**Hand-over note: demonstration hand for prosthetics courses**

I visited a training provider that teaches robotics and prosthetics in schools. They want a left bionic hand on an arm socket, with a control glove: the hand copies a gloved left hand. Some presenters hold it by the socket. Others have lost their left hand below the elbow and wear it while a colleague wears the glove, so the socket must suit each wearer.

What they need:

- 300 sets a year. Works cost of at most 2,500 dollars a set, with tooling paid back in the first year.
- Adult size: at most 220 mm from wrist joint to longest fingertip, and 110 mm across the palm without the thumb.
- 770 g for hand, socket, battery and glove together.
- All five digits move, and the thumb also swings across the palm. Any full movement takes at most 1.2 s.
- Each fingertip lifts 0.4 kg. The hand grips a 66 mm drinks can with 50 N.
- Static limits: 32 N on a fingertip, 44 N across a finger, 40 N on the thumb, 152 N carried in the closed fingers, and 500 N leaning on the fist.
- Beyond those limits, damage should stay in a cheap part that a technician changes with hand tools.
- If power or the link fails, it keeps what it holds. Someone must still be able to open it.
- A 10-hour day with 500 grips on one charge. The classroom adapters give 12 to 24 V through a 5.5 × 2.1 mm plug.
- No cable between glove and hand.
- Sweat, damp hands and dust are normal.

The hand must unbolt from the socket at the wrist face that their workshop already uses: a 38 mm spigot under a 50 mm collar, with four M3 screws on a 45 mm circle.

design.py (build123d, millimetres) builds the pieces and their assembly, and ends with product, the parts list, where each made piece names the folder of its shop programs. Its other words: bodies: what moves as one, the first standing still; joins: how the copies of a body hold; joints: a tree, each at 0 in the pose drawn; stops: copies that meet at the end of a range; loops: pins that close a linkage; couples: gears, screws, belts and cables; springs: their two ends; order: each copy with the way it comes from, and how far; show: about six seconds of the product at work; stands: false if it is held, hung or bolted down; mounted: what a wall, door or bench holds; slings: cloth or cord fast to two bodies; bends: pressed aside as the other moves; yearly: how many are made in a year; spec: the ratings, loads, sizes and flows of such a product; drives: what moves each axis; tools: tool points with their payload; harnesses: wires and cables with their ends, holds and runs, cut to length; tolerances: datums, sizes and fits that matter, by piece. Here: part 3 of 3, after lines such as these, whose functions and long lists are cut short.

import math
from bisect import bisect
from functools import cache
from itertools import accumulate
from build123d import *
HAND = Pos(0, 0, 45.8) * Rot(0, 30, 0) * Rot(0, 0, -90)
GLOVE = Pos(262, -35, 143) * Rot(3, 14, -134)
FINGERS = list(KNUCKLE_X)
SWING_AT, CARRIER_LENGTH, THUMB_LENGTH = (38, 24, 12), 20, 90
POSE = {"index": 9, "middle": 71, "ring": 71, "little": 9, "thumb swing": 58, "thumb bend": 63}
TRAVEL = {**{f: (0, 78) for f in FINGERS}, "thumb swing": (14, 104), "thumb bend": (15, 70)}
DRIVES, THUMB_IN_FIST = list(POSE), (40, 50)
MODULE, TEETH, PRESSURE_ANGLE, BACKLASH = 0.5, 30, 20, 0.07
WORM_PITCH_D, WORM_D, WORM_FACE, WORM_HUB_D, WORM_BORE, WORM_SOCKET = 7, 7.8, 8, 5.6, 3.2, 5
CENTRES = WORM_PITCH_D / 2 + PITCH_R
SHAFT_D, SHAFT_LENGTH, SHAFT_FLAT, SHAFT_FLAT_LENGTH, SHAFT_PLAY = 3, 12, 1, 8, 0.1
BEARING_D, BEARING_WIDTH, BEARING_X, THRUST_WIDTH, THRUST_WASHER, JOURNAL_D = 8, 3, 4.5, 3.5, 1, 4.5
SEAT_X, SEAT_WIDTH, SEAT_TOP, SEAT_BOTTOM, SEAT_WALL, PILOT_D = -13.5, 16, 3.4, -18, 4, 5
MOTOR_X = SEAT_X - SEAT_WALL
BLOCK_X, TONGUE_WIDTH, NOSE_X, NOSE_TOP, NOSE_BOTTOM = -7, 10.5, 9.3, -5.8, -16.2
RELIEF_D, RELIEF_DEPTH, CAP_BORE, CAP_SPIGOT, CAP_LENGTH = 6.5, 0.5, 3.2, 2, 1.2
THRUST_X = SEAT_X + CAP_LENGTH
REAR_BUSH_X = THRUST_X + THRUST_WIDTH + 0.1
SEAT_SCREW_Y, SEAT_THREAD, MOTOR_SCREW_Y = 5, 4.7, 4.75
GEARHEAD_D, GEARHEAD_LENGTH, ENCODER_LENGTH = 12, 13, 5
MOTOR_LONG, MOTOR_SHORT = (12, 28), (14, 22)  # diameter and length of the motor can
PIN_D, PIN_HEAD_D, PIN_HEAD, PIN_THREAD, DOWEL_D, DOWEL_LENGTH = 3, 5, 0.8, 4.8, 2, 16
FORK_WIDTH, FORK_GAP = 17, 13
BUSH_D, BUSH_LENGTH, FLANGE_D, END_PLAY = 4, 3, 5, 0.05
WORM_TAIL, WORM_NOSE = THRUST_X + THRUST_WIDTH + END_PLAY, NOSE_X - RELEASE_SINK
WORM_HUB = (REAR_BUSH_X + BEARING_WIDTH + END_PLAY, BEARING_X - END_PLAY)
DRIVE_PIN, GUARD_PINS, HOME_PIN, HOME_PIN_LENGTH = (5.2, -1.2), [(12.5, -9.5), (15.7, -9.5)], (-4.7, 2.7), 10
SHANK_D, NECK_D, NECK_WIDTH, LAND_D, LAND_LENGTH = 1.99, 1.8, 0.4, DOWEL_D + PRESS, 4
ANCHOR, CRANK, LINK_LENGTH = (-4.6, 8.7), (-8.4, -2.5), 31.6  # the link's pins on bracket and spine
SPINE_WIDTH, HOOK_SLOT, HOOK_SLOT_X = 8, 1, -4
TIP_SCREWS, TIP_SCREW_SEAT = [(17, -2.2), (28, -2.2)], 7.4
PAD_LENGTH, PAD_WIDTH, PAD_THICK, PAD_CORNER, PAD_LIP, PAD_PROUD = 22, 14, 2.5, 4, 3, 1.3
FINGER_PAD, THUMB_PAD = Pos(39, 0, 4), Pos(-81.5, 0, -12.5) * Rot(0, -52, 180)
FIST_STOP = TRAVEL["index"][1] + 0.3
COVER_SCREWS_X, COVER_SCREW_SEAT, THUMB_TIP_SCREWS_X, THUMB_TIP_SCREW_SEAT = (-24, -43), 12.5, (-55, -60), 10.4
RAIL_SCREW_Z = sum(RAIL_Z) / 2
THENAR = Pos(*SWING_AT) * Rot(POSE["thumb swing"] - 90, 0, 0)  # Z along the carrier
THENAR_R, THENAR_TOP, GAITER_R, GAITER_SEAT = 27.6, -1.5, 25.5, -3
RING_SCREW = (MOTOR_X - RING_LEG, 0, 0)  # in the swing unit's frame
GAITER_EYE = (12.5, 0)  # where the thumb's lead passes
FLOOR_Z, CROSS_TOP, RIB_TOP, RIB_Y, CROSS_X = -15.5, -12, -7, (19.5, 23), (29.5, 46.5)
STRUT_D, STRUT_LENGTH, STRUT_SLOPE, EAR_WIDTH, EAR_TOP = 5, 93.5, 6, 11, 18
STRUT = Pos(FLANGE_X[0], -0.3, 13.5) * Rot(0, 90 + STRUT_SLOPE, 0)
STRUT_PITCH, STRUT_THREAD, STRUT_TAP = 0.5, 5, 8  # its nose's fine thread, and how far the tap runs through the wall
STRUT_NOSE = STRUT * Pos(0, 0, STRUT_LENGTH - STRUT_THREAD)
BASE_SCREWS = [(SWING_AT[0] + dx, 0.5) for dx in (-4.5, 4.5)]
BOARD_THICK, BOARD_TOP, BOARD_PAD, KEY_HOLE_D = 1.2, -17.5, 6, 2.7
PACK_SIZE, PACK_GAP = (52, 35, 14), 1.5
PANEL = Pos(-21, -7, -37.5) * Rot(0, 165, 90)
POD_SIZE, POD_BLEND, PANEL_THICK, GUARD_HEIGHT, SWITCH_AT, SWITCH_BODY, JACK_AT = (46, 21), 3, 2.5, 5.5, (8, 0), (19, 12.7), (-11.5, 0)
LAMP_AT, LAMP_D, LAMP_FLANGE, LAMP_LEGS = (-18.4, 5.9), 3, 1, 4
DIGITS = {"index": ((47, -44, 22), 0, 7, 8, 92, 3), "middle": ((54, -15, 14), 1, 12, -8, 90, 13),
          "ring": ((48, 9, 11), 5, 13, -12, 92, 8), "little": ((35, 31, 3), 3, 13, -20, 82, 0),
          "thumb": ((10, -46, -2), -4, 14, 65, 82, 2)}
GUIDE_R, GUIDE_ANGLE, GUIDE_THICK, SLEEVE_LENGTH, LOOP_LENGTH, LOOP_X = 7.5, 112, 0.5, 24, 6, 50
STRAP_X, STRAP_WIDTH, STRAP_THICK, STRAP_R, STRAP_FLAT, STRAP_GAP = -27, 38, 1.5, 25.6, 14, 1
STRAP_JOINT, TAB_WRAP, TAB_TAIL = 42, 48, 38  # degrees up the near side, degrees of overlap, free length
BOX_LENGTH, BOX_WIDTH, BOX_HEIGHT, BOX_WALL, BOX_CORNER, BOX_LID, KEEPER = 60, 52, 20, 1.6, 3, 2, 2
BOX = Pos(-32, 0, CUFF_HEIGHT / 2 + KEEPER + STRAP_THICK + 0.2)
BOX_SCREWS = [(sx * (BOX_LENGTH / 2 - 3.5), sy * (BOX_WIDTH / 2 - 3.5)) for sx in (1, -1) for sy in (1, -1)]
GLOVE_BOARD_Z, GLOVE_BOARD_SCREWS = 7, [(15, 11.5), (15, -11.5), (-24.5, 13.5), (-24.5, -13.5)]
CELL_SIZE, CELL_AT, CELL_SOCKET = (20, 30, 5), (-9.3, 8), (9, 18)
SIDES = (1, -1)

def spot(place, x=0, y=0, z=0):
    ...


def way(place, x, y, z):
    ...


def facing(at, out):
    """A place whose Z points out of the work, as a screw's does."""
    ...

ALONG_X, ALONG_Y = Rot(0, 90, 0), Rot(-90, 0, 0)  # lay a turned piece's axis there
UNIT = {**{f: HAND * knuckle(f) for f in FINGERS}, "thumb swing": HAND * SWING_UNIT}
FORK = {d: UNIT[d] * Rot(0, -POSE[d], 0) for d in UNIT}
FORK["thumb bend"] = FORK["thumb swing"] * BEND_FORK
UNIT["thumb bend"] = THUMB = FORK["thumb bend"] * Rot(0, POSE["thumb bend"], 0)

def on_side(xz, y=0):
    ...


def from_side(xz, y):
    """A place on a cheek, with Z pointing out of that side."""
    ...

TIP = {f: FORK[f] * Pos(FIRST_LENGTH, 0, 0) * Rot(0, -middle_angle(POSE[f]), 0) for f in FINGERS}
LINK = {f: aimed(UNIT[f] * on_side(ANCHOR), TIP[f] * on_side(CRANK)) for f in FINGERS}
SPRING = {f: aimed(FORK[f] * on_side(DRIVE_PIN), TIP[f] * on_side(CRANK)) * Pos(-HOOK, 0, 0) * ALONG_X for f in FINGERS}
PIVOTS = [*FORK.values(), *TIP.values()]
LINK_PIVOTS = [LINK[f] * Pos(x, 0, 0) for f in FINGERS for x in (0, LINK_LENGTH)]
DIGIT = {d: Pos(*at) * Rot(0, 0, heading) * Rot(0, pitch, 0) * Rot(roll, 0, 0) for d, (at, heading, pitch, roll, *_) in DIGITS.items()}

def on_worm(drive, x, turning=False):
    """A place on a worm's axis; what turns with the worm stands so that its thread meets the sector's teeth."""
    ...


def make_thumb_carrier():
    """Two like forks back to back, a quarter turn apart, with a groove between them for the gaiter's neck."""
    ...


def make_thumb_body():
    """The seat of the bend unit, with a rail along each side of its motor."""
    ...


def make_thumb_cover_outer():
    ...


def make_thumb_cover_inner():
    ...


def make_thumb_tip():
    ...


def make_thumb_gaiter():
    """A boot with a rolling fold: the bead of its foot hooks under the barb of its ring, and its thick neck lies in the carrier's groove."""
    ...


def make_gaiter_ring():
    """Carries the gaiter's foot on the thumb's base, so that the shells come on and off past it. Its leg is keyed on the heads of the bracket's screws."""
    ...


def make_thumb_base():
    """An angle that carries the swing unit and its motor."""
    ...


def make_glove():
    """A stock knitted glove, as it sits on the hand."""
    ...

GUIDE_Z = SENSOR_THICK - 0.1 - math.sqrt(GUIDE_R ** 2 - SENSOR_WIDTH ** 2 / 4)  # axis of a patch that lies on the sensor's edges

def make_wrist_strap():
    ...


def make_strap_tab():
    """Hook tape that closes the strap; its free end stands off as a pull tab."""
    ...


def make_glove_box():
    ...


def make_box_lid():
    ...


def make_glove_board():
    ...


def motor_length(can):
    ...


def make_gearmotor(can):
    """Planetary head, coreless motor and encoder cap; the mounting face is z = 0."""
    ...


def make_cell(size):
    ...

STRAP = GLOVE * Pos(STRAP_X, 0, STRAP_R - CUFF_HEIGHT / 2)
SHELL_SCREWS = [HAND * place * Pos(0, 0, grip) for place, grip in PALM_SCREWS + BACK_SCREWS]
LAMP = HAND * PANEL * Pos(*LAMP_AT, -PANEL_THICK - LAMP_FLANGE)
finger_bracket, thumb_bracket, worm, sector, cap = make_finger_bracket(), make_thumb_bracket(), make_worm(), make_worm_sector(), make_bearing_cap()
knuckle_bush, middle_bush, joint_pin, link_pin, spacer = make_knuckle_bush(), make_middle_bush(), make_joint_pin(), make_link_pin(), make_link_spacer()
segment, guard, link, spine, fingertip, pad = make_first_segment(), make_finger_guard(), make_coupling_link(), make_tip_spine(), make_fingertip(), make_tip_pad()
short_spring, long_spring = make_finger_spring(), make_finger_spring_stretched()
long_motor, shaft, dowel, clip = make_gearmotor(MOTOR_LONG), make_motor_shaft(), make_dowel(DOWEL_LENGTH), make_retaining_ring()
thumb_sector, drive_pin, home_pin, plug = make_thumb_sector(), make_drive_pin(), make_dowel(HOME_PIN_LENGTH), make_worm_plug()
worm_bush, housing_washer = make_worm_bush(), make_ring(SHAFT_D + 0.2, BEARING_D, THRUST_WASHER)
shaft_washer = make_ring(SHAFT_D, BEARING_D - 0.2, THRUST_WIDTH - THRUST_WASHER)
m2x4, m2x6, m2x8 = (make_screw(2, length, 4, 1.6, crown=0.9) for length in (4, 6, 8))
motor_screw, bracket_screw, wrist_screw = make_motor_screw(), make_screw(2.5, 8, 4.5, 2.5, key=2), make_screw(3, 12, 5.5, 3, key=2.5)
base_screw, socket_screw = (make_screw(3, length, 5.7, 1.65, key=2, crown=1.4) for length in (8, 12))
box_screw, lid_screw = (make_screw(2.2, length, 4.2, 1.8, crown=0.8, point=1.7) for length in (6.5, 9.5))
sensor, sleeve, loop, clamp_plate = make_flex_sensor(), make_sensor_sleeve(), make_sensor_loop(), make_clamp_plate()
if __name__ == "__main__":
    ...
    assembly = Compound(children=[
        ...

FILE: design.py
        on_worm("thumb swing", MOTOR_X) * make_gearmotor(MOTOR_SHORT),  # Swing motor-1
        on_worm("thumb swing", MOTOR_X, True) * shaft,  # Swing motor shaft-1
        on_worm("thumb bend", MOTOR_X) * long_motor,  # Bend motor-1
        on_worm("thumb bend", MOTOR_X, True) * shaft,  # Bend motor shaft-1
        *[on_worm(d, 0, True) * worm for d in DRIVES],  # Worm
        *[on_worm(d, BEARING_X) * plug for d in DRIVES],  # Worm plug
        *[FORK[f] * Plane.XZ.location * sector for f in FINGERS],  # Worm sector
        *[FORK[d] * Plane.XZ.location * thumb_sector for d in DRIVES[4:]],  # Thumb sector
        *[UNIT[f] * on_side(HOME_PIN, -HOME_PIN_LENGTH / 2) * ALONG_Y * home_pin for f in FINGERS],  # Home pin
        *[on_worm(d, SEAT_X) * cap for d in DRIVES],  # Bearing cap
        *[on_worm(d, x) * worm_bush for d in DRIVES for x in (BEARING_X, REAR_BUSH_X)],  # Worm bush
        *[on_worm(d, THRUST_X) * housing_washer for d in DRIVES],  # Bearing housing washer
        *[on_worm(d, THRUST_X + THRUST_WASHER) * shaft_washer for d in DRIVES],  # Bearing shaft washer
        *[on_worm(d, SEAT_X - 0.1) * Pos(0, s * MOTOR_SCREW_Y) * motor_screw for d in DRIVES for s in SIDES],  # Motor screw
        *[UNIT[d] * facing((MOTOR_X, s * SEAT_SCREW_Y, 0), (-1, 0, 0)) * bracket_screw for d in DRIVES for s in SIDES],  # Bracket screw
        *[UNIT[d] * from_side((0, 0), s * TONGUE_WIDTH / 2) * knuckle_bush for d in DRIVES for s in SIDES],  # Knuckle bush
        *[place * from_side((0, 0), FORK_WIDTH / 2) * joint_pin for place in PIVOTS],  # Joint pin
        *[place * from_side((0, 0), -FORK_WIDTH / 2) * m2x4 for place in PIVOTS],  # Pin screw
        *[FORK[d] * from_side(DRIVE_PIN, FORK_WIDTH / 2) * drive_pin for d in DRIVES],  # Drive pin

        *[FORK[f] * segment for f in FINGERS],  # First segment
        *[FORK[f] * guard for f in FINGERS],  # Finger guard
        *[FORK[f] * on_side(at, -DOWEL_LENGTH / 2) * ALONG_Y * dowel for f in FINGERS for at in GUARD_PINS],  # Guard pin
        *[LINK[f] * Rot(turn, 0, 0) * link for f in FINGERS for turn in (0, 180)],  # Coupling link
        *[LINK[f] * ALONG_Y * spacer for f in FINGERS],  # Link spacer
        *[place * from_side((0, 0), TONGUE_WIDTH / 2) * link_pin for place in LINK_PIVOTS],  # Link pin
        *[place * from_side((0, 0), -TONGUE_WIDTH / 2 - 1.5 * END_PLAY) * clip for place in LINK_PIVOTS],  # Retaining ring
        *[SPRING[f] * short_spring for f in ("index", "little")],  # Finger spring
        *[SPRING[f] * long_spring for f in ("middle", "ring")],  # Finger spring stretched
        *[TIP[f] * spine for f in FINGERS],  # Tip spine
        *[TIP[f] * from_side((0, 0), s * SPINE_WIDTH / 2) * middle_bush for f in FINGERS for s in SIDES],  # Middle bush
        *[TIP[f] * fingertip for f in FINGERS],  # Fingertip
        *[TIP[f] * from_side(at, s * TIP_SCREW_SEAT) * m2x6 for f in FINGERS for at in TIP_SCREWS for s in SIDES],  # Tip screw
        *[TIP[f] * FINGER_PAD * pad for f in FINGERS],  # Tip pad

        HAND * make_thumb_base(),  # Thumb base-1
        *[HAND * facing((*at, FLOOR_Z), (0, 0, -1)) * base_screw for at in BASE_SCREWS],  # Base screw
        FORK["thumb swing"] * make_thumb_carrier(),  # Thumb carrier-1
        HAND * THENAR * Pos(0, 0, GAITER_SEAT) * make_thumb_gaiter(),  # Thumb gaiter-1
        HAND * make_gaiter_ring(),  # Gaiter ring-1
        UNIT["thumb swing"] * facing(RING_SCREW, (-1, 0, 0)) * m2x6,  # Ring screw-1
        THUMB * make_thumb_body(),  # Thumb body-1
        THUMB * make_thumb_cover_outer(),  # Thumb cover outer-1
        THUMB * make_thumb_cover_inner(),  # Thumb cover inner-1
        THUMB * make_thumb_tip(),  # Thumb tip-1
        THUMB * THUMB_PAD * pad,  # Tip pad-5
        *[THUMB * from_side((x, RAIL_SCREW_Z), s * COVER_SCREW_SEAT) * m2x6 for x in COVER_SCREWS_X for s in SIDES],  # Cover screw
        *[THUMB * from_side((x, RAIL_SCREW_Z), s * THUMB_TIP_SCREW_SEAT) * m2x4 for x in THUMB_TIP_SCREWS_X for s in SIDES],  # Thumb tip screw

        GLOVE * make_glove(),  # Glove-1
        *[GLOVE * place * sensor for place in DIGIT.values()],  # Flex sensor
        *[GLOVE * place * Pos(0.5, 0, GUIDE_Z) * sleeve for place in DIGIT.values()],  # Sensor sleeve
        *[GLOVE * place * Pos(LOOP_X, 0, GUIDE_Z) * loop for place in DIGIT.values()],  # Sensor loop
        STRAP * make_wrist_strap(),  # Wrist strap-1
        STRAP * Pos(0, STRAP_FLAT / 2) * Rot(STRAP_JOINT - TAB_WRAP / 2, 0, 0) * make_strap_tab(),  # Strap tab-1
        GLOVE * BOX * make_glove_box(),  # Glove box-1
        GLOVE * BOX * Pos(0, 0, BOX_HEIGHT) * make_box_lid(),  # Box lid-1
        GLOVE * BOX * Pos(0, 0, GLOVE_BOARD_Z) * make_glove_board(),  # Glove board-1
        GLOVE * BOX * Pos(*CELL_AT, GLOVE_BOARD_Z + BOARD_THICK) * make_cell(CELL_SIZE),  # Glove cell-1
        *[GLOVE * BOX * Pos(*at, GLOVE_BOARD_Z + BOARD_THICK) * box_screw for at in GLOVE_BOARD_SCREWS],  # Box screw
        *[GLOVE * BOX * Pos(*at, BOX_HEIGHT + BOX_LID) * lid_screw for at in BOX_SCREWS],  # Lid screw
    ])


# ================================================================ product
def made(name, material, finish, **more):
    return name, {"folder": name.lower().replace(" ", "_"), "material": material, "finish": finish, **more}


def thread(d, pitch, start, end, male=False):
    return {"male": male, "d": d, "pitch": pitch, "from": list(start), "to": list(end)}


def gearmotor(name, sold_as, grams):
    face_holes = [thread(1.6, 0.35, (0, s * MOTOR_SCREW_Y, 0), (0, s * MOTOR_SCREW_Y, -3)) for s in SIDES]
    return {name: {"bought": sold_as, "material": "steel", "finish": "nickel steel", "grams": grams, "threads": face_holes},
            f"{name} shaft": {"bought": sold_as, "material": "hardened steel", "finish": "steel", "grams": 0.9}}


ALLOY, STRONG_ALLOY, BRONZE, BRASS = "aluminium 6061-T6", "aluminium 7075-T6", "phosphor bronze", "brass C360"
STEEL, GEAR_STEEL, STAINLESS, SPRING_STRIP = "alloy steel 42CrMo4", "case-hardening steel 16MnCr5", "stainless steel 420", "stainless spring steel 301"
DARK, SATIN, BLACK, CLOTH = "#303034 anodised", "#2b2a2c paint", "#1e1e20 plastic", "black fabric"
BEARING = "thrust ball bearing F3-8M 3x8x3.5"  # static rating 590 N; the worm pushes with 160 N in a grip, 450 N at the finger's limit

PIECES = dict([
    made("Chassis", STRONG_ALLOY, "aluminium", threads=[thread(STRUT_D, STRUT_PITCH, spot(STRUT_NOSE), spot(STRUT_NOSE, z=STRUT_TAP))]),
    made("Palm strut", STRONG_ALLOY, "aluminium", threads=[thread(STRUT_D, STRUT_PITCH, (0, 0, STRUT_LENGTH - STRUT_THREAD), (0, 0, STRUT_LENGTH), male=True)]),
    made("Thumb base", STRONG_ALLOY, "aluminium"), made("Wrist adapter", ALLOY, "aluminium"),
    made("Palm shell", "PA12", SATIN), made("Back shell", "PA12", SATIN), made("Arm socket", "PA12", SATIN),
    made("Battery lid", "PA12", BLACK), made("Cable bush", "PA12", BLACK), made("Hand board", "FR4", "green"),
    made("Clamp plate", "stainless steel 304", "stainless steel"), made("Lid gasket", "foam", "black foam"), made("Power board", "FR4", "green"),
    made("Finger bracket", ALLOY, DARK), made("Thumb bracket", ALLOY, DARK),
    # The fingers' gears run open, in waterproof grease, so none of them rusts: the worm (60 HRC) is hard-chromed, the throated sectors (53 HRC)
    # are stainless
    made("Worm", GEAR_STEEL, "chrome"), made("Worm sector", STAINLESS, "stainless steel"), made("Thumb sector", STAINLESS, "stainless steel"),
    made("Drive pin", BRASS, "brass"),
    made("Worm bush", BRONZE, "bronze"), made("Bearing cap", ALLOY, "aluminium"),
    made("Knuckle bush", BRONZE, "bronze"), made("Middle bush", BRONZE, "bronze"),
    made("Joint pin", STAINLESS, "stainless steel"), made("Link pin", STEEL, "blackened steel"), made("Link spacer", BRONZE, "bronze"),
    made("First segment", STRONG_ALLOY, DARK), made("Finger guard", "PA12", "#e6d23c plastic"),
    made("Coupling link", SPRING_STRIP, "stainless steel"), made("Tip spine", ALLOY, "#8c8e98 anodised"),
    made("Fingertip", "PA12", BLACK), made("Tip pad", "rubber NBR", "#38383a rubber"),
    made("Finger spring", "spring steel", "blackened steel"),
    made("Finger spring stretched", "spring steel", "blackened steel"),  # all four fingers have one and the same spring
    made("Thumb carrier", STRONG_ALLOY, DARK), made("Thumb body", ALLOY, "aluminium"),
    made("Thumb cover outer", "PA12", SATIN), made("Thumb cover inner", "PA12", SATIN), made("Thumb tip", "PA12", BLACK),
    made("Thumb gaiter", "rubber CR", "black rubber"), made("Gaiter ring", "PA12", BLACK),
    made("Sensor sleeve", "fabric", CLOTH), made("Sensor loop", "fabric", CLOTH),
    made("Wrist strap", "fabric", CLOTH), made("Strap tab", "fabric", CLOTH),
    made("Glove box", "PA12", "#3c3c46 plastic"), made("Box lid", "PC", "clear"), made("Glove board", "FR4", "black"),
]) | {
    **gearmotor("Finger motor", "DC gear motor 12 mm 7.2 V 3 W 15000 rpm, 35:1, 3 x 12 mm D-shaft, with encoder", 20),
    **gearmotor("Swing motor", "DC gear motor 14 mm 7.2 V 3 W 15000 rpm, 35:1, 3 x 12 mm D-shaft, with encoder", 21),
    **gearmotor("Bend motor", "DC gear motor 12 mm 7.2 V 3 W 15000 rpm, 44:1, 3 x 12 mm D-shaft, with encoder", 20),
    "Bearing housing washer": {"bought": BEARING, "material": "bearing steel", "finish": "steel", "grams": 0.3},
    "Bearing shaft washer": {"bought": BEARING, "material": "bearing steel", "finish": "steel", "grams": 0.55},  # with cage and balls
    # Every screw that goes into metal is set in medium threadlocker
    "Motor screw": {"bought": "countersunk screw ISO 7046 M1.6x6", "material": "steel", "finish": "steel", "grams": 0.1,
                    "threads": [thread(1.6, 0.35, (0, 0, -1), (0, 0, -6), male=True)]},
    "Base screw": {"bought": "ISO7380 M3x8"}, "Bracket screw": {"bought": "ISO4762 M2.5x8"}, "Wrist screw": {"bought": "ISO4762 M3x12"},
    "Socket screw": {"bought": "ISO7380 M3x12", "finish": "blackened steel"},
    "Shell screw": {"bought": "ISO7045 M2x8", "finish": "blackened steel"},
    "Cover screw": {"bought": "ISO7045 M2x6", "finish": "blackened steel"},
    **{name: {"bought": "ISO7045 M2x6"} for name in ("Board screw", "Tip screw", "Ring screw")},
    **{name: {"bought": "ISO7045 M2x4"} for name in ("Pin screw", "Thumb tip screw")},
    "Lid screw": {"bought": "TAPPING 2.2x9.5", "material": "stainless steel 304", "finish": "stainless steel"},
    **{name: {"bought": "TAPPING 2.2x6.5"} for name in ("Box screw", "Bay screw")},
    **{name: {"bought": f"coiled spring pin ISO 8748 2x{length}", "material": "spring steel", "finish": "steel", "grams": grams}
       for name, length, grams in (("Guard pin", DOWEL_LENGTH, 0.3), ("Home pin", HOME_PIN_LENGTH, 0.2))},
    "Worm plug": {"bought": "nitrile rubber ball 3.5 mm", "material": "rubber NBR", "finish": "black rubber", "grams": 0.03},  # shuts the worm's bore
    "Light pipe": {"bought": "light pipe 2.8 x 4.8 mm, front mount", "material": "PC", "finish": "clear", "grams": 0.05},
    "Charge lamp": {"bought": "two-colour LED 3 mm, green and red, common anode, 20 mA, with leads", "finish": "white plastic", "grams": 0.15},
    "Retaining ring": {"bought": "DIN6799 1.5"},
    "Power switch": {"bought": "SWITCH rocker", "finish": BLACK},
    "Charge jack": {"bought": "JACK 5.5x2.1"}, "Jack nut": {"bought": "ISO4035 M8x1"},
    "Battery pack": {"bought": "lithium polymer pack 2S 7.4 V 1300 mAh 10 A, with protection, balancer and thermistor", "finish": "blue plastic", "grams": 54},
    "Glove cell": {"bought": "lithium polymer cell 502030 3.7 V 250 mAh, with protection and thermistor", "finish": "#d9a066 plastic", "grams": 6},
    "Glove": {"bought": "knitted stretch glove, left, size XL", "material": "fabric", "finish": CLOTH, "grams": 25},
    "Flex sensor": {"bought": "flex sensor strip 2.2 inch, 25 to 130 kOhm, with leads", "material": "PET", "finish": "#c9a98a plastic",
                    "grams": 0.4, "flexible": True},
}


def close_faces(band, *faces):
    """Each of these faces, given by a point on it, lies within plus or minus that band of its place."""
    return {"features": [{"at": list(at), "place": band} for at in faces]}


# Bracket, cap, front bush and worm set the worm's end play, without a shim. The drive pin's land is a press fit, H7/s6
SHOULDER_R = (RELIEF_D + BEARING_D) / 4
TOLERANCES = {
    **dict.fromkeys(("Finger bracket", "Thumb bracket"), close_faces(0.02, (BEARING_X + BEARING_WIDTH, SHOULDER_R, -CENTRES))),
    "Bearing cap": close_faces(0.02, (SHOULDER_R, 0, CAP_LENGTH)), "Worm bush": close_faces(0.02, (SHOULDER_R, 0, 0)),
    "Worm": close_faces(0.01, ((SHAFT_D + JOURNAL_D) / 4, 0, WORM_TAIL), *(((JOURNAL_D + WORM_HUB_D) / 4, 0, z) for z in WORM_HUB)),
    "Drive pin": {"features": [{"at": [LAND_D / 2, 0, -LAND_LENGTH / 2], "size": "h6"}]},
}

MOTOR = {**{f: ("Finger motor", k) for k, f in enumerate(FINGERS, 1)}, "thumb swing": ("Swing motor", 1), "thumb bend": ("Bend motor", 1)}
CASE = {d: f"{name}-{k}" for d, (name, k) in MOTOR.items()}
SHAFT = {d: f"{name} shaft-{k}" for d, (name, k) in MOTOR.items()}
# Rated and peak torque in N m and speed in degrees a second at the joint: 1.9 mN m at 0.49 A and twice that at the bridges' limit, through
# 1050:1, for the thumb's bend 1320:1, at 29.5 %. At peak, less the springs, a pad presses with 11 N, the thumb with 18 N, and four fingers grip a 66 can with 57 N.
RATING = {**{f: (0.59, 1.18, 83) for f in FINGERS}, "thumb swing": (0.59, 1.18, 83), "thumb bend": (0.74, 1.48, 66)}


def copies(name, count, first=1):
    return [f"{name}-{k}" for k in range(first, first + count)]


def of(drive, name, each=1, skip=0):
    """The copy or copies of a piece that belong to one drive."""
    found = copies(name, each, skip + each * DRIVES.index(drive) + 1)
    return found if each > 1 else found[0]


def put(what, place=None, direction=None, travel=25, **more):
    step = {"put": [what] if isinstance(what, str) else list(what), **more}
    return step | {"from": way(place, *direction), "travel": travel} if direction else step


def hinge(name, on, moves, place, axis=(0, -1, 0), **more):
    return {"name": name, "type": "hinge", "on": on, "moves": moves, "at": spot(place), "axis": way(place, *axis), **more}


def housing(d):
    """What of a worm unit stays with its bracket."""
    return [BRACKET[d], CASE[d], of(d, "Bearing cap"), *of(d, "Knuckle bush", 2), *of(d, "Worm bush", 2), of(d, "Bearing housing washer"),
            *of(d, "Motor screw", 2), *of(d, "Bracket screw", 2)]


def driven(d):
    """What of a worm unit stays with its fork."""
    return [of(d, name) for name in ("Joint pin", "Pin screw", "Drive pin")]


BRACKET = dict(zip(DRIVES, copies("Finger bracket", 4) + copies("Thumb bracket", 2)))
SECTOR = dict(zip(DRIVES, copies("Worm sector", 4) + copies("Thumb sector", 2)))
FORKED = dict(zip(DRIVES, copies("First segment", 4) + ["Thumb carrier-1"] * 2))
LINKED = {**{f: ("palm", f"{f} sector") for f in FINGERS}, "thumb swing": ("palm", "thumb carrier"), "thumb bend": ("thumb carrier", "thumb")}
THUMB_ASIDE = {d: angle - POSE[d] for d, angle in zip(DRIVES[4:], THUMB_IN_FIST)}  # out of the closing fingers' way
THUMB_COVERS = ["Thumb cover outer-1", "Thumb cover inner-1"]

# What no other body names counts with the palm; so does the glove, though it is a device of its own, linked by radio alone
bodies = {"palm": ["Chassis-1"], "thumb carrier": ["Thumb carrier-1", *copies("Thumb sector", 2), *driven("thumb swing"), *driven("thumb bend")],
          "thumb": ["Thumb body-1", *housing("thumb bend"), *THUMB_COVERS, "Thumb tip-1", "Tip pad-5",
                    *copies("Cover screw", 4), *copies("Thumb tip screw", 4)]}
joints, couples, drives, loops, springs, stops = [], [], [], [], [], []
joins = [["Tip pad-5", "Thumb tip-1", "glue"], ["Thumb gaiter-1", "Gaiter ring-1", "snap"], ["Thumb gaiter-1", "Thumb carrier-1", "snap"],
         ["Cable bush-1", "Wrist adapter-1", "snap"], ["Power switch-1", "Arm socket-1", "snap"], ["Wrist strap-1", "Glove-1", "sew"],
         ["Light pipe-1", "Back shell-1", "glue"], ["Charge lamp-1", "Arm socket-1", "glue"],
         ["Strap tab-1", "Wrist strap-1", "sew"],  # sewn to one end of the strap and hooked on the other
         ["Battery pack-1", "Battery lid-1", "glue"], ["Glove cell-1", "Glove board-1", "glue"]]  # on foam tape that peels off
joins += [[patch, "Glove-1", "sew"] for name in ("Sensor sleeve", "Sensor loop") for patch in copies(name, 5)]
joins += [[strip, "Glove-1", "glue"] for strip in copies("Flex sensor", 5)]  # at the root only

for d in DRIVES:
    on, moves = LINKED[d]
    inverted = d == "thumb bend"  # here the bracket runs round a sector that stands still
    seated = {"after": {f"{d} fold": 0, **THUMB_ASIDE}} if d in FINGERS else {}  # the spring keeps a finger on its sector
    bodies[f"{d} worm"] = [of(d, "Worm"), of(d, "Worm plug"), SHAFT[d], of(d, "Bearing shaft washer")]
    joints += [hinge(d, on, moves, UNIT[d], (0, 1 if inverted else -1, 0), range=[end - POSE[d] for end in TRAVEL[d]], **seated),
               hinge(f"{d} worm", moves if inverted else on, f"{d} worm", on_worm(d, 0), (0, 0, 1))]
    couples.append({"follows": f"{d} worm", "drive": d, "ratio": -TEETH, "between": [of(d, "Worm"), SECTOR[d]]})
    drives.append({"joint": d, "by": [CASE[d], SHAFT[d]], **dict(zip(("rated", "peak", "speed"), RATING[d]))})
    joins += [[b, BRACKET[d], "press"] for b in of(d, "Knuckle bush", 2)]
    joins += [[of(d, "Drive pin"), FORKED[d], "press"], [of(d, "Worm plug"), of(d, "Worm"), "press"]]

SPRING_COPY = {"index": "Finger spring-1", "middle": "Finger spring stretched-1", "ring": "Finger spring stretched-2", "little": "Finger spring-2"}
for f in FINGERS:
    bodies[f"{f} sector"] = [SECTOR[f]]
    bodies[f"{f} first"] = [FORKED[f], *driven(f), of(f, "Joint pin", skip=6), of(f, "Pin screw", skip=6), of(f, "Finger guard"),
                            *of(f, "Guard pin", 2), SPRING_COPY[f]]
    bodies[f"{f} tip"] = [of(f, "Tip spine"), *of(f, "Middle bush", 2), of(f, "Fingertip"), of(f, "Tip pad"), *of(f, "Tip screw", 4),
                          of(f, "Link pin", 2)[1], of(f, "Retaining ring", 2)[1]]
    bodies[f"{f} links"] = of(f, "Coupling link", 2)
    joints += [hinge(f"{f} fold", f"{f} sector", f"{f} first", UNIT[f], range=[0, FIST_STOP], after={f: -POSE[f], **THUMB_ASIDE}),
               hinge(f"{f} middle joint", f"{f} first", f"{f} tip", TIP[f]), hinge(f"{f} links", "palm", f"{f} links", LINK[f])]
    stops += [{"joint": f"{f} fold", "at": 0, "between": [of(f, "Drive pin"), SECTOR[f]]},
              {"joint": f"{f} fold", "at": FIST_STOP, "between": [FORKED[f], BRACKET[f]]}]
    loops.append({"between": [f"{f} links", f"{f} tip"], "at": spot(TIP[f] * on_side(CRANK)), "axis": way(TIP[f], 0, -1, 0)})
    springs.append({"copy": SPRING_COPY[f], "from": [f"{f} first", spot(FORK[f] * on_side(DRIVE_PIN))], "to": [f"{f} tip", spot(TIP[f] * on_side(CRANK))]})
    joins += [[pin, held, "press"] for pin in of(f, "Guard pin", 2) for held in (FORKED[f], of(f, "Finger guard"))]
    joins += [[of(f, "Home pin"), BRACKET[f], "press"]]
    joins += [[b, of(f, "Tip spine"), "press"] for b in of(f, "Middle bush", 2)] + [[of(f, "Tip pad"), of(f, "Fingertip"), "glue"]]

# ---------------------------------------------------------------- order of assembly
AHEAD, BEHIND, LEFT, RIGHT, ABOVE, BELOW = (1, 0, 0), (-1, 0, 0), (0, 1, 0), (0, -1, 0), (0, 0, 1), (0, 0, -1)
THROUGH_LEDGE = [way(HAND, -10, 0, 0), way(HAND, -8, -6, 0), way(HAND, -110, 0, 0)]


def from_both_sides(names, place):
    return [put(names[::2], place, LEFT), put(names[1::2], place, RIGHT)]


def unit_steps(d):
    """Bushes, worm, thrust bearing, cap and sector go into a bracket."""
    (front, rear), thrust = of(d, "Worm bush", 2), [of(d, "Bearing housing washer"), of(d, "Bearing shaft washer")]
    return [put(BRACKET[d]), *from_both_sides(of(d, "Knuckle bush", 2), UNIT[d]),
            *(put(what, UNIT[d], BEHIND) for what in (front, of(d, "Worm"), rear, thrust, of(d, "Bearing cap"))),
            put(of(d, "Worm plug"), UNIT[d], AHEAD, 10), put(SECTOR[d], UNIT[d], ABOVE)]


def pin_steps(d):
    return [*from_both_sides([of(d, "Joint pin"), of(d, "Pin screw")], UNIT[d]), put(of(d, "Drive pin"), UNIT[d], LEFT, 18)]


def motor_steps(d, travel=27):
    return [put([CASE[d], SHAFT[d]], UNIT[d], BEHIND, travel), put(of(d, "Motor screw", 2), UNIT[d], AHEAD)]


def mount_steps(d, group):
    return [put(f"@{group}", UNIT[d], AHEAD), put(of(d, "Bracket screw", 2), UNIT[d], BEHIND, 10)]


def finger_groups(f):
    """The spring's front loop is laid in the spine's slit, and the link pin goes through it. The tip then comes with links and spring,
    and the drive pin is pressed through the rear loop, which lies in the sector's slit; the tip is then drawn forward onto its pins."""
    *pivot, drive_pin = pin_steps(f)
    pins, rings = of(f, "Link pin", 2), of(f, "Retaining ring", 2)
    tip = [put(of(f, "Tip spine")), *from_both_sides(of(f, "Middle bush", 2), TIP[f]), put(of(f, "Fingertip"), TIP[f], ABOVE),
           *from_both_sides(of(f, "Tip screw", 4), TIP[f]), put(of(f, "Tip pad"), TIP[f], ABOVE), put(SPRING_COPY[f], SPRING[f], BELOW),
           *from_both_sides(of(f, "Coupling link", 2), TIP[f]), put(pins[1], TIP[f], LEFT), put(rings[1], LINK[f], BEHIND, 3)]
    finger = [*unit_steps(f), put(of(f, "Home pin"), UNIT[f], LEFT), put(FORKED[f], FORK[f], AHEAD), *pivot,
              put(f"@{f} tip", path=[way(LINK[f], 0, 0, -0.5 if POSE[f] > 45 else 0.8), way(LINK[f], 45, 0, 0)]), drive_pin,
              put(of(f, "Link spacer"), UNIT[f], ABOVE, 10), put(pins[0], UNIT[f], LEFT), put(rings[0], LINK[f], BEHIND, 3),
              *from_both_sides([of(f, "Joint pin", skip=6), of(f, "Pin screw", skip=6)], TIP[f]),
              put(of(f, "Finger guard"), FORK[f], BELOW), put(of(f, "Guard pin", 2), FORK[f], LEFT)]
    return [{"group": f"{f} tip", "steps": tip}, {"group": f, "steps": finger}]


def screw_steps(names, places):
    return [put(name, place, ABOVE) for name, place in zip(names, places)]

order = [step for f in FINGERS for step in finger_groups(f)] + [
    {"group": "bend unit", "steps": unit_steps("thumb bend")},
    {"group": "thumb", "steps": [put("Thumb body-1"), *motor_steps("thumb bend", 75), *mount_steps("thumb bend", "bend unit")]},
    {"group": "swing unit", "steps": [*unit_steps("thumb swing"), put("Thumb carrier-1", FORK["thumb swing"], AHEAD), *pin_steps("thumb swing")]},
    {"group": "thumb on base", "steps": [
        put("Thumb base-1"), *motor_steps("thumb swing"), *mount_steps("thumb swing", "swing unit"),
        put("Gaiter ring-1", path=[way(HAND, 0, -3, 0), way(HAND, 0, 0, 10), way(HAND * THENAR, 0, 0, 40)]), put("Ring screw-1", HAND, RIGHT, 10),
        put("Thumb gaiter-1", FORK["thumb swing"], AHEAD, 30), put("@thumb", FORK["thumb swing"], AHEAD), *pin_steps("thumb bend")]},
    {"group": "socket", "steps": [
        put("Arm socket-1"), put("Charge jack-1", HAND * PANEL, ABOVE), put("Jack nut-1", HAND * PANEL, BELOW, 15),
        put("Charge lamp-1", path=[way(LAMP, 0, 0, -25), way(HAND, -130, 0, 0)])]},
    {"group": "battery lid", "steps": [put("Battery lid-1"), put("Battery pack-1", HAND, AHEAD)]},
    put("Chassis-1"),
    *(step for f in FINGERS for step in motor_steps(f) + mount_steps(f, f)),
    put("@thumb on base", HAND, (0, 0.05, 1), 60), put(copies("Base screw", 2), HAND, BELOW), put("Palm strut-1", HAND * STRUT, BELOW, 95),
    put("Hand board-1", HAND, BELOW), put(copies("Board screw", 4), HAND, BELOW),
    put("Wrist adapter-1", HAND, BEHIND), put(copies("Wrist screw", 4), HAND, BEHIND), put("Cable bush-1", HAND, BEHIND),
    put("Thumb tip-1", THUMB, BEHIND), *from_both_sides(copies("Thumb tip screw", 4), THUMB), put("Tip pad-5", THUMB, ABOVE, 10),
    put("@socket", HAND, BEHIND), put(copies("Clamp plate", 2), path=THROUGH_LEDGE), put(copies("Socket screw", 4), HAND, BEHIND),
    put("Power board-1", path=THROUGH_LEDGE), put(copies("Bay screw", 3), HAND, BEHIND), put("Power switch-1", HAND * PANEL, ABOVE),
    put("Lid gasket-1", HAND, BEHIND, 115), put("@battery lid", HAND, BEHIND, 130), put(copies("Lid screw", 4), HAND, BEHIND),
    put("Back shell-1", HAND, BELOW, 50), *screw_steps(copies("Shell screw", 4, 5), SHELL_SCREWS[4:]), put("Light pipe-1", HAND, BELOW, 10),
    put("Palm shell-1", path=[way(HAND, *move) for move in ((0, 0, 10), (0, -17, 8.5), (0, -80, 0))]),
    *screw_steps(copies("Shell screw", 4), SHELL_SCREWS),
    put(THUMB_COVERS[0], THUMB, LEFT), put(THUMB_COVERS[1], path=[way(THUMB, 0, -10, 0), way(THUMB, 0, 0, -50)]),
    *from_both_sides(copies("Cover screw", 4), THUMB),
    put("Glove-1", GLOVE, ABOVE),
    *(put(f"{name}-{k}", GLOVE * place, ABOVE, 10) for k, place in enumerate(DIGIT.values(), 1) for name in ("Flex sensor", "Sensor sleeve", "Sensor loop")),
    put("Glove box-1", GLOVE, ABOVE), put("Wrist strap-1", in_place="threaded"), put("Strap tab-1", GLOVE, BELOW),
    put("Glove board-1", GLOVE, ABOVE), put(copies("Box screw", 4), GLOVE, ABOVE), put("Glove cell-1", GLOVE, ABOVE),
    put("Box lid-1", GLOVE, ABOVE), put(copies("Lid screw", 4, 5), GLOVE, ABOVE),
]

# ---------------------------------------------------------------- wiring
# Hand: the 7.4 V 10 A pack feeds the power board's 8 A fuse, the rocker outside the socket, which cuts all drives, and the motor rail
# (3 A running, 6 A with all six stalled; plugs 15 A, wires 9 A). Three dual bridges drive the six motors, each limited to 0.98 A.
# A 3.3 V 1 A regulator feeds controller and radio, and through a load switch the encoders (60 mA), which sleep with the bridges.
# One six-wire lead reaches each motor and its encoder. The worms hold without brakes.
# At rest the hand draws 15 mA, and a grip takes 1.1 mAh: 16 hours and 700 grips on a charge.
# The pack's voltage is read only while the bridges sleep. From 7.2 V down, the lamp on the hand's back blinks and the sounder chirps; at 6.8 V the hand
# starts no new grip, but keeps what it holds and still opens on command. It never opens by itself. Each shunt reaches the controller through 4k7 and 100 nF.
# The jack takes 12 to 24 V through a damping resistor, a resettable fuse and a blocking diode to the power board's 0.67 A charger, which reads the pack's thermistor;
# the lamp beside the jack is green while it charges and red at a fault
# Glove: the 3.7 V cell, charged over USB, feeds the slide switch and a 3.3 V 250 mA regulator for radio and five sensors.
MOTOR_WIRES = [("M{}A", "red", 0.49), ("VENC", "blue", 0.01), ("ENC{}A", "green", 0.01), ("ENC{}B", "yellow", 0.01), ("GND", "black", 0.01), ("M{}B", "white", 0.49)]
# Free length, and the way from motor or sensor to its socket.
MOTOR_LEADS = {"index": (55, [(42, 28, -8.5), (32, 27, -8), (24, 23, -3), (18.5, 16, -2.5)]),
               "middle": (37, [(48, 13, -8), (42, 15, -9.5), (33, 15, -9.5), (27, 15, -6.5)]),
               "ring": (35, [(44, -9, -9), (34, -8, -9), (27.5, -6, -6)]),
               "little": (42, [(40, -28, -8.5), (31, -26, -7), (26, -21, -3)]),
               "thumb swing": (36, [(24, -26, 2), (18, -16, -1)]),
               "thumb bend": (58, [(33, -19, 9.5), (26, -12, 6), (25, 2, 1)])}
# Each sensor's lead is taped to the glove just behind the sensor, and crosses the wrist in a bow with 30 of slack, enough for 70 degrees of flexion.
# The tape's place, the free lengths before and after it, and the bow.
SENSOR_LEADS = {"index": ((30.3, -43.4, 18.8), 17.5, 87, [(18, -44, 24), (12, -32, 27), (20, -22, 32), (16, -10, 39)]),
                "middle": ((37.6, -15.8, 13.7), 17, 81, [(26, -15, 19.5), (19, -10, 23), (22, -3, 31), (15, 0, 39)]),
                "ring": ((32, 6.8, 11.1), 16.5, 76, [(21, 12, 16.5), (15, 21, 20), (16, 20, 31), (11, 10, 38)]),
                "little": ((19.7, 30.6, 6.9), 16.2, 77, [(7, 33, 10), (-3, 43, 18), (-11, 46, 30), (-14, 38, 38)]),
                "thumb": ((-5.9, -39.9, -0.3), 17.5, 73, [(-17, -42, 3), (-22, -47, 16), (-18, -46, 31), (-14, -37, 38)])}


def points(place, corners):
    return [spot(place, *corner) for corner in corners]


def wire_end(copy, by, place, at, out, row):
    return {"on": copy, "by": by, "at": spot(place, *at), "out": way(place, *out), "row": way(place, *row)}


def motor_lead(k, d):
    length, corners = MOTOR_LEADS[d]
    can = MOTOR_SHORT if d == "thumb swing" else MOTOR_LONG
    rear, r = UNIT[d] * Pos(MOTOR_X - motor_length(can), 0, -CENTRES), can[0] / 2 - 0.3
    outlet = {"thumb swing": ((ENCODER_LENGTH / 2, r, 0), LEFT, ABOVE), "thumb bend": ((ENCODER_LENGTH / 2, 0, r), ABOVE, LEFT)}
    holds, loop = {}, []
    if d == "thumb bend":  # a slack loop through the gaiter's eye serves both of the thumb's joints
        holds = {"thumb": {"tie": CASE[d], "at": spot(THUMB, -34, 0, -3.7), "along": way(THUMB, *AHEAD)},
                 "palm": {"tie": CASE["thumb swing"], "at": spot(HAND, SWING_AT[0], -11, 9.3), "along": way(HAND, *RIGHT)}}
        loop = [30, spot(THUMB, -55, 0, -1.5), "thumb", 114, *points(THUMB, [(-22, 0, 5), (-12, 0, 5.6)]),
                *points(HAND * THENAR, [(*GAITER_EYE, 13), (GAITER_EYE[0] + 2, 0, 8)]), *points(HAND, [(54, 23, 11), (53, 9, 5), (50, 0, 3.5), (44, -6, 8.5)]), "palm"]
    return {"name": f"{d} motor lead", "after": "Board screw-4", "holds": holds, "runs": [["motor", *loop, length, *points(HAND, corners), "board"]],
            "ends": {"motor": wire_end(CASE[d], "lead", rear, *outlet.get(d, ((0, 0, 0), BEHIND, LEFT))) | {"pitch": 0.8},
                     "board": {"board": "Hand board-1", "ref": f"J{k + 1}", "keyed": "numbered sleeve and lead length"}},
            "wires": [[net.format(k), f"motor.{pin}", f"board.{pin}", f"AWG30 silicone {colour}", amps] for pin, (net, colour, amps) in enumerate(MOTOR_WIRES, 1)]}


def pair(name, after, start, end, run, size, amps, *nets):
    return {"name": name, "after": after, "ends": {"a": start, "b": end}, "runs": [{"via": ["a", *run, "b"], "cover": "bonded"}],
            "wires": [[net, f"a.{pin}", f"b.{pin}", f"{size} silicone {colour}", amps] for pin, (net, colour) in enumerate(nets, 1)]}


def sensor_lead(k, digit):
    """Its tail, from the sensor to the tape, wears black heat-shrink."""
    tape, tail, bow, corners = SENSOR_LEADS[digit]
    root = GLOVE * DIGIT[digit]
    lead = pair(f"{digit} sensor lead", "Lid screw-8", wire_end(f"Flex sensor-{k + 1}", "lead", root, (0, 0, 0.4), (-1, 0, 0.15), LEFT),
                {"board": "Glove board-1", "ref": f"J{k + 1}", "keyed": "each faces its own digit"}, [],
                "AWG26", 0.001, ("+3V3", "black"), (f"FLEX{k}", "black"))
    return lead | {"holds": {"tape": {"by": "tape", "on": "Glove-1", "at": spot(GLOVE, *tape), "along": way(root, *BEHIND)}},
                   "runs": [{"via": ["a", tail, "tape"], "cover": "shrink"}, {"via": ["tape", bow, *points(GLOVE, corners), "b"], "cover": "bonded"}]}


def on_power_board(ref):
    return {"board": "Power board-1", "ref": ref}


DECK = GLOVE * BOX * Pos(0, 0, GLOVE_BOARD_Z + BOARD_THICK)
harnesses = [
    *(motor_lead(k, d) for k, d in enumerate(DRIVES)),
    {"name": "Pack lead", "after": "Lid gasket-1",  # long enough to be plugged with the lid drawn back
     "ends": {"pack": wire_end("Battery pack-1", "lead", HAND, (-24, 4, PACK_SIZE[1] / 2), (0, -0.7, 0.7), AHEAD), "board": on_power_board("J1")},
     "runs": [["pack", 105, *points(HAND, [(-27, -14, 22), (-27, -32, 20), (-26, -41, 8), (-20, -38, 5), (-17, -31, 16), (-16, -22, 24)]), "board"]],
     "wires": [["GND", "pack.1", "board.1", "AWG18 silicone black", 6], ["NTC", "pack.2", "board.2", "AWG22 silicone white", 0.001],
               ["PACK", "pack.3", "board.3", "AWG18 silicone red", 6]]},
    pair("Switch lead", "Bay screw-3", on_power_board("J3") | {"out": way(HAND, -0.6, 0.8, 0)},  # drawn out through the panel to be plugged
         wire_end("Power switch-1", "flag 4.8", HAND * PANEL * Pos(*SWITCH_AT), (0, 2.4, -14.5), LEFT, AHEAD) | {"pitch": 7},
         [84, *points(HAND, [(-16, -12, -11), (-16, 5, -12), (-15.5, 20, -10), (-16, 23, -15), (-15, 13, -20), (-12.5, 6, -21)])],
         "AWG18", 6, ("FUSED", "red"), ("VM", "red")),
    pair("Wrist lead", "Bay screw-3", on_power_board("J2"), {"board": "Hand board-1", "ref": "J7"},
         [82, *points(HAND, [(-14, 6, 23), (-15, 0, 15), (-13, 0, 4), (-5, 0, 0), (10, 0, 0)])], "AWG18", 6, ("GND", "black"), ("VM", "red")),
    pair("Charge lead", "Bay screw-3", on_power_board("J4"),
         wire_end("Charge jack-1", "solder", HAND * PANEL * Pos(*JACK_AT), (0, 0, -13), (-0.7, 0, -0.7), LEFT) | {"pitch": 3},
         [64, *points(HAND, [(-14, -29, 17), (-16, -36, 7), (-18, -37, -8), (-22, -29, -20)])], "AWG24", 0.6, ("JACK", "red"), ("GND", "black")),
    {"name": "Lamp lead", "after": "Bay screw-3",
     "ends": {"lamp": wire_end("Charge lamp-1", "lead", LAMP, (0, 0, -LAMP_LEGS), BELOW, AHEAD) | {"pitch": 1.27}, "board": on_power_board("J5")},
     "runs": [["lamp", 45, *points(HAND, [(-17.5, -24, -18), (-16.5, -17, -16), (-16, -12, -21), (-14, -16, -25)]), "board"]],
     "wires": [[net, f"lamp.{pin}", f"board.{pin}", f"AWG30 silicone {colour}", 0.005]
               for pin, (net, colour) in enumerate((("CHARGING", "green"), ("LAMP", "white"), ("FAULT", "red")), 1)]},
    pair("Cell lead", "Glove cell-1", wire_end("Glove cell-1", "lead", DECK * Pos(*CELL_AT), (CELL_SIZE[0] / 2, -6, 3), AHEAD, LEFT),
         {"board": "Glove board-1", "ref": "J6"}, [24, *points(DECK, [(8, 7, 6), (9, 15, 8.6)])], "AWG30", 0.15, ("VBAT", "red"), ("GND", "black")),
    *(sensor_lead(k, digit) for k, digit in enumerate(DIGITS)),
]


def gesture(seconds, *angles):
    return {"move": {d: angle - POSE[d] for d, angle in zip(DRIVES, angles)} | {f"{f} fold": 0 for f in FINGERS}, "seconds": seconds}


product = {
    "name": "Bionic hand with control glove",
    "yearly": 300,
    "pieces": PIECES, "tolerances": TOLERANCES,
    "bodies": bodies, "joins": joins, "joints": joints, "loops": loops, "couples": couples, "springs": springs, "stops": stops, "drives": drives,
    "slings": [["Thumb gaiter-1", "palm", "thumb carrier"]],  # fast to its ring and to the carrier, it folds between them
    "bends": [["Thumb gaiter-1", cover] for cover in THUMB_COVERS],  # near each end of the swing a cover lays its outer fold over
    "tools": [{"on": f"Tip pad-{k}", "at": spot(place, 0, 0, PAD_THICK), "payload_kg": 0.4}
              for k, place in enumerate([*(TIP[f] * FINGER_PAD for f in FINGERS), THUMB * THUMB_PAD], 1)],
    "harnesses": harnesses,
    "order": order,
    "show": [gesture(1, 0, 0, 0, 0, 17, 30), gesture(0.9, 20, 20, 10, 5, 91, 67), gesture(0.6, 50.7, 52.2, 10, 5, 91, 67),
             gesture(0.8, 5, 5, 5, 5, 57, 25), gesture(1, 78, 78, 78, 78, *THUMB_IN_FIST), gesture(1, 0, 78, 78, 78, *THUMB_IN_FIST),
             gesture(1, *POSE.values())],
    "stands": False, "mounted": ["Arm socket-1", "Glove-1"],  # the socket is held or worn and the glove is worn; nothing is bolted down
    "spec": {"grams": 770, "volts": 7.4, "watts": 22,
             # Static limits: on a finger, across it, on the thumb, 152 N carried in the four fingers,
             # and 500 N leaning on the fist, which two fingers take at their middle joints and pass through their stops to the chassis.
             "loads": [{"on": "Tip pad-1", "newtons": 32, "way": way(TIP["index"], *BELOW)},
                       {"on": "Fingertip-1", "newtons": 44, "way": way(TIP["index"], *RIGHT)},
                       {"on": "Tip pad-5", "newtons": 40, "way": way(THUMB, *BELOW)},
                       {"on": "First segment-2", "newtons": 152 / len(FINGERS), "way": way(HAND, *AHEAD)},
                       *({"on": of(f, "Tip spine"), "newtons": 250, "way": way(HAND, *BEHIND), "at": spot(TIP[f] * on_side(CRANK))} for f in ("middle", "ring")),
                       {"on": "Chassis-1", "newtons": 500, "way": way(HAND, *BEHIND), "at": spot(HAND, 100, 0, 35.5)}]},
}
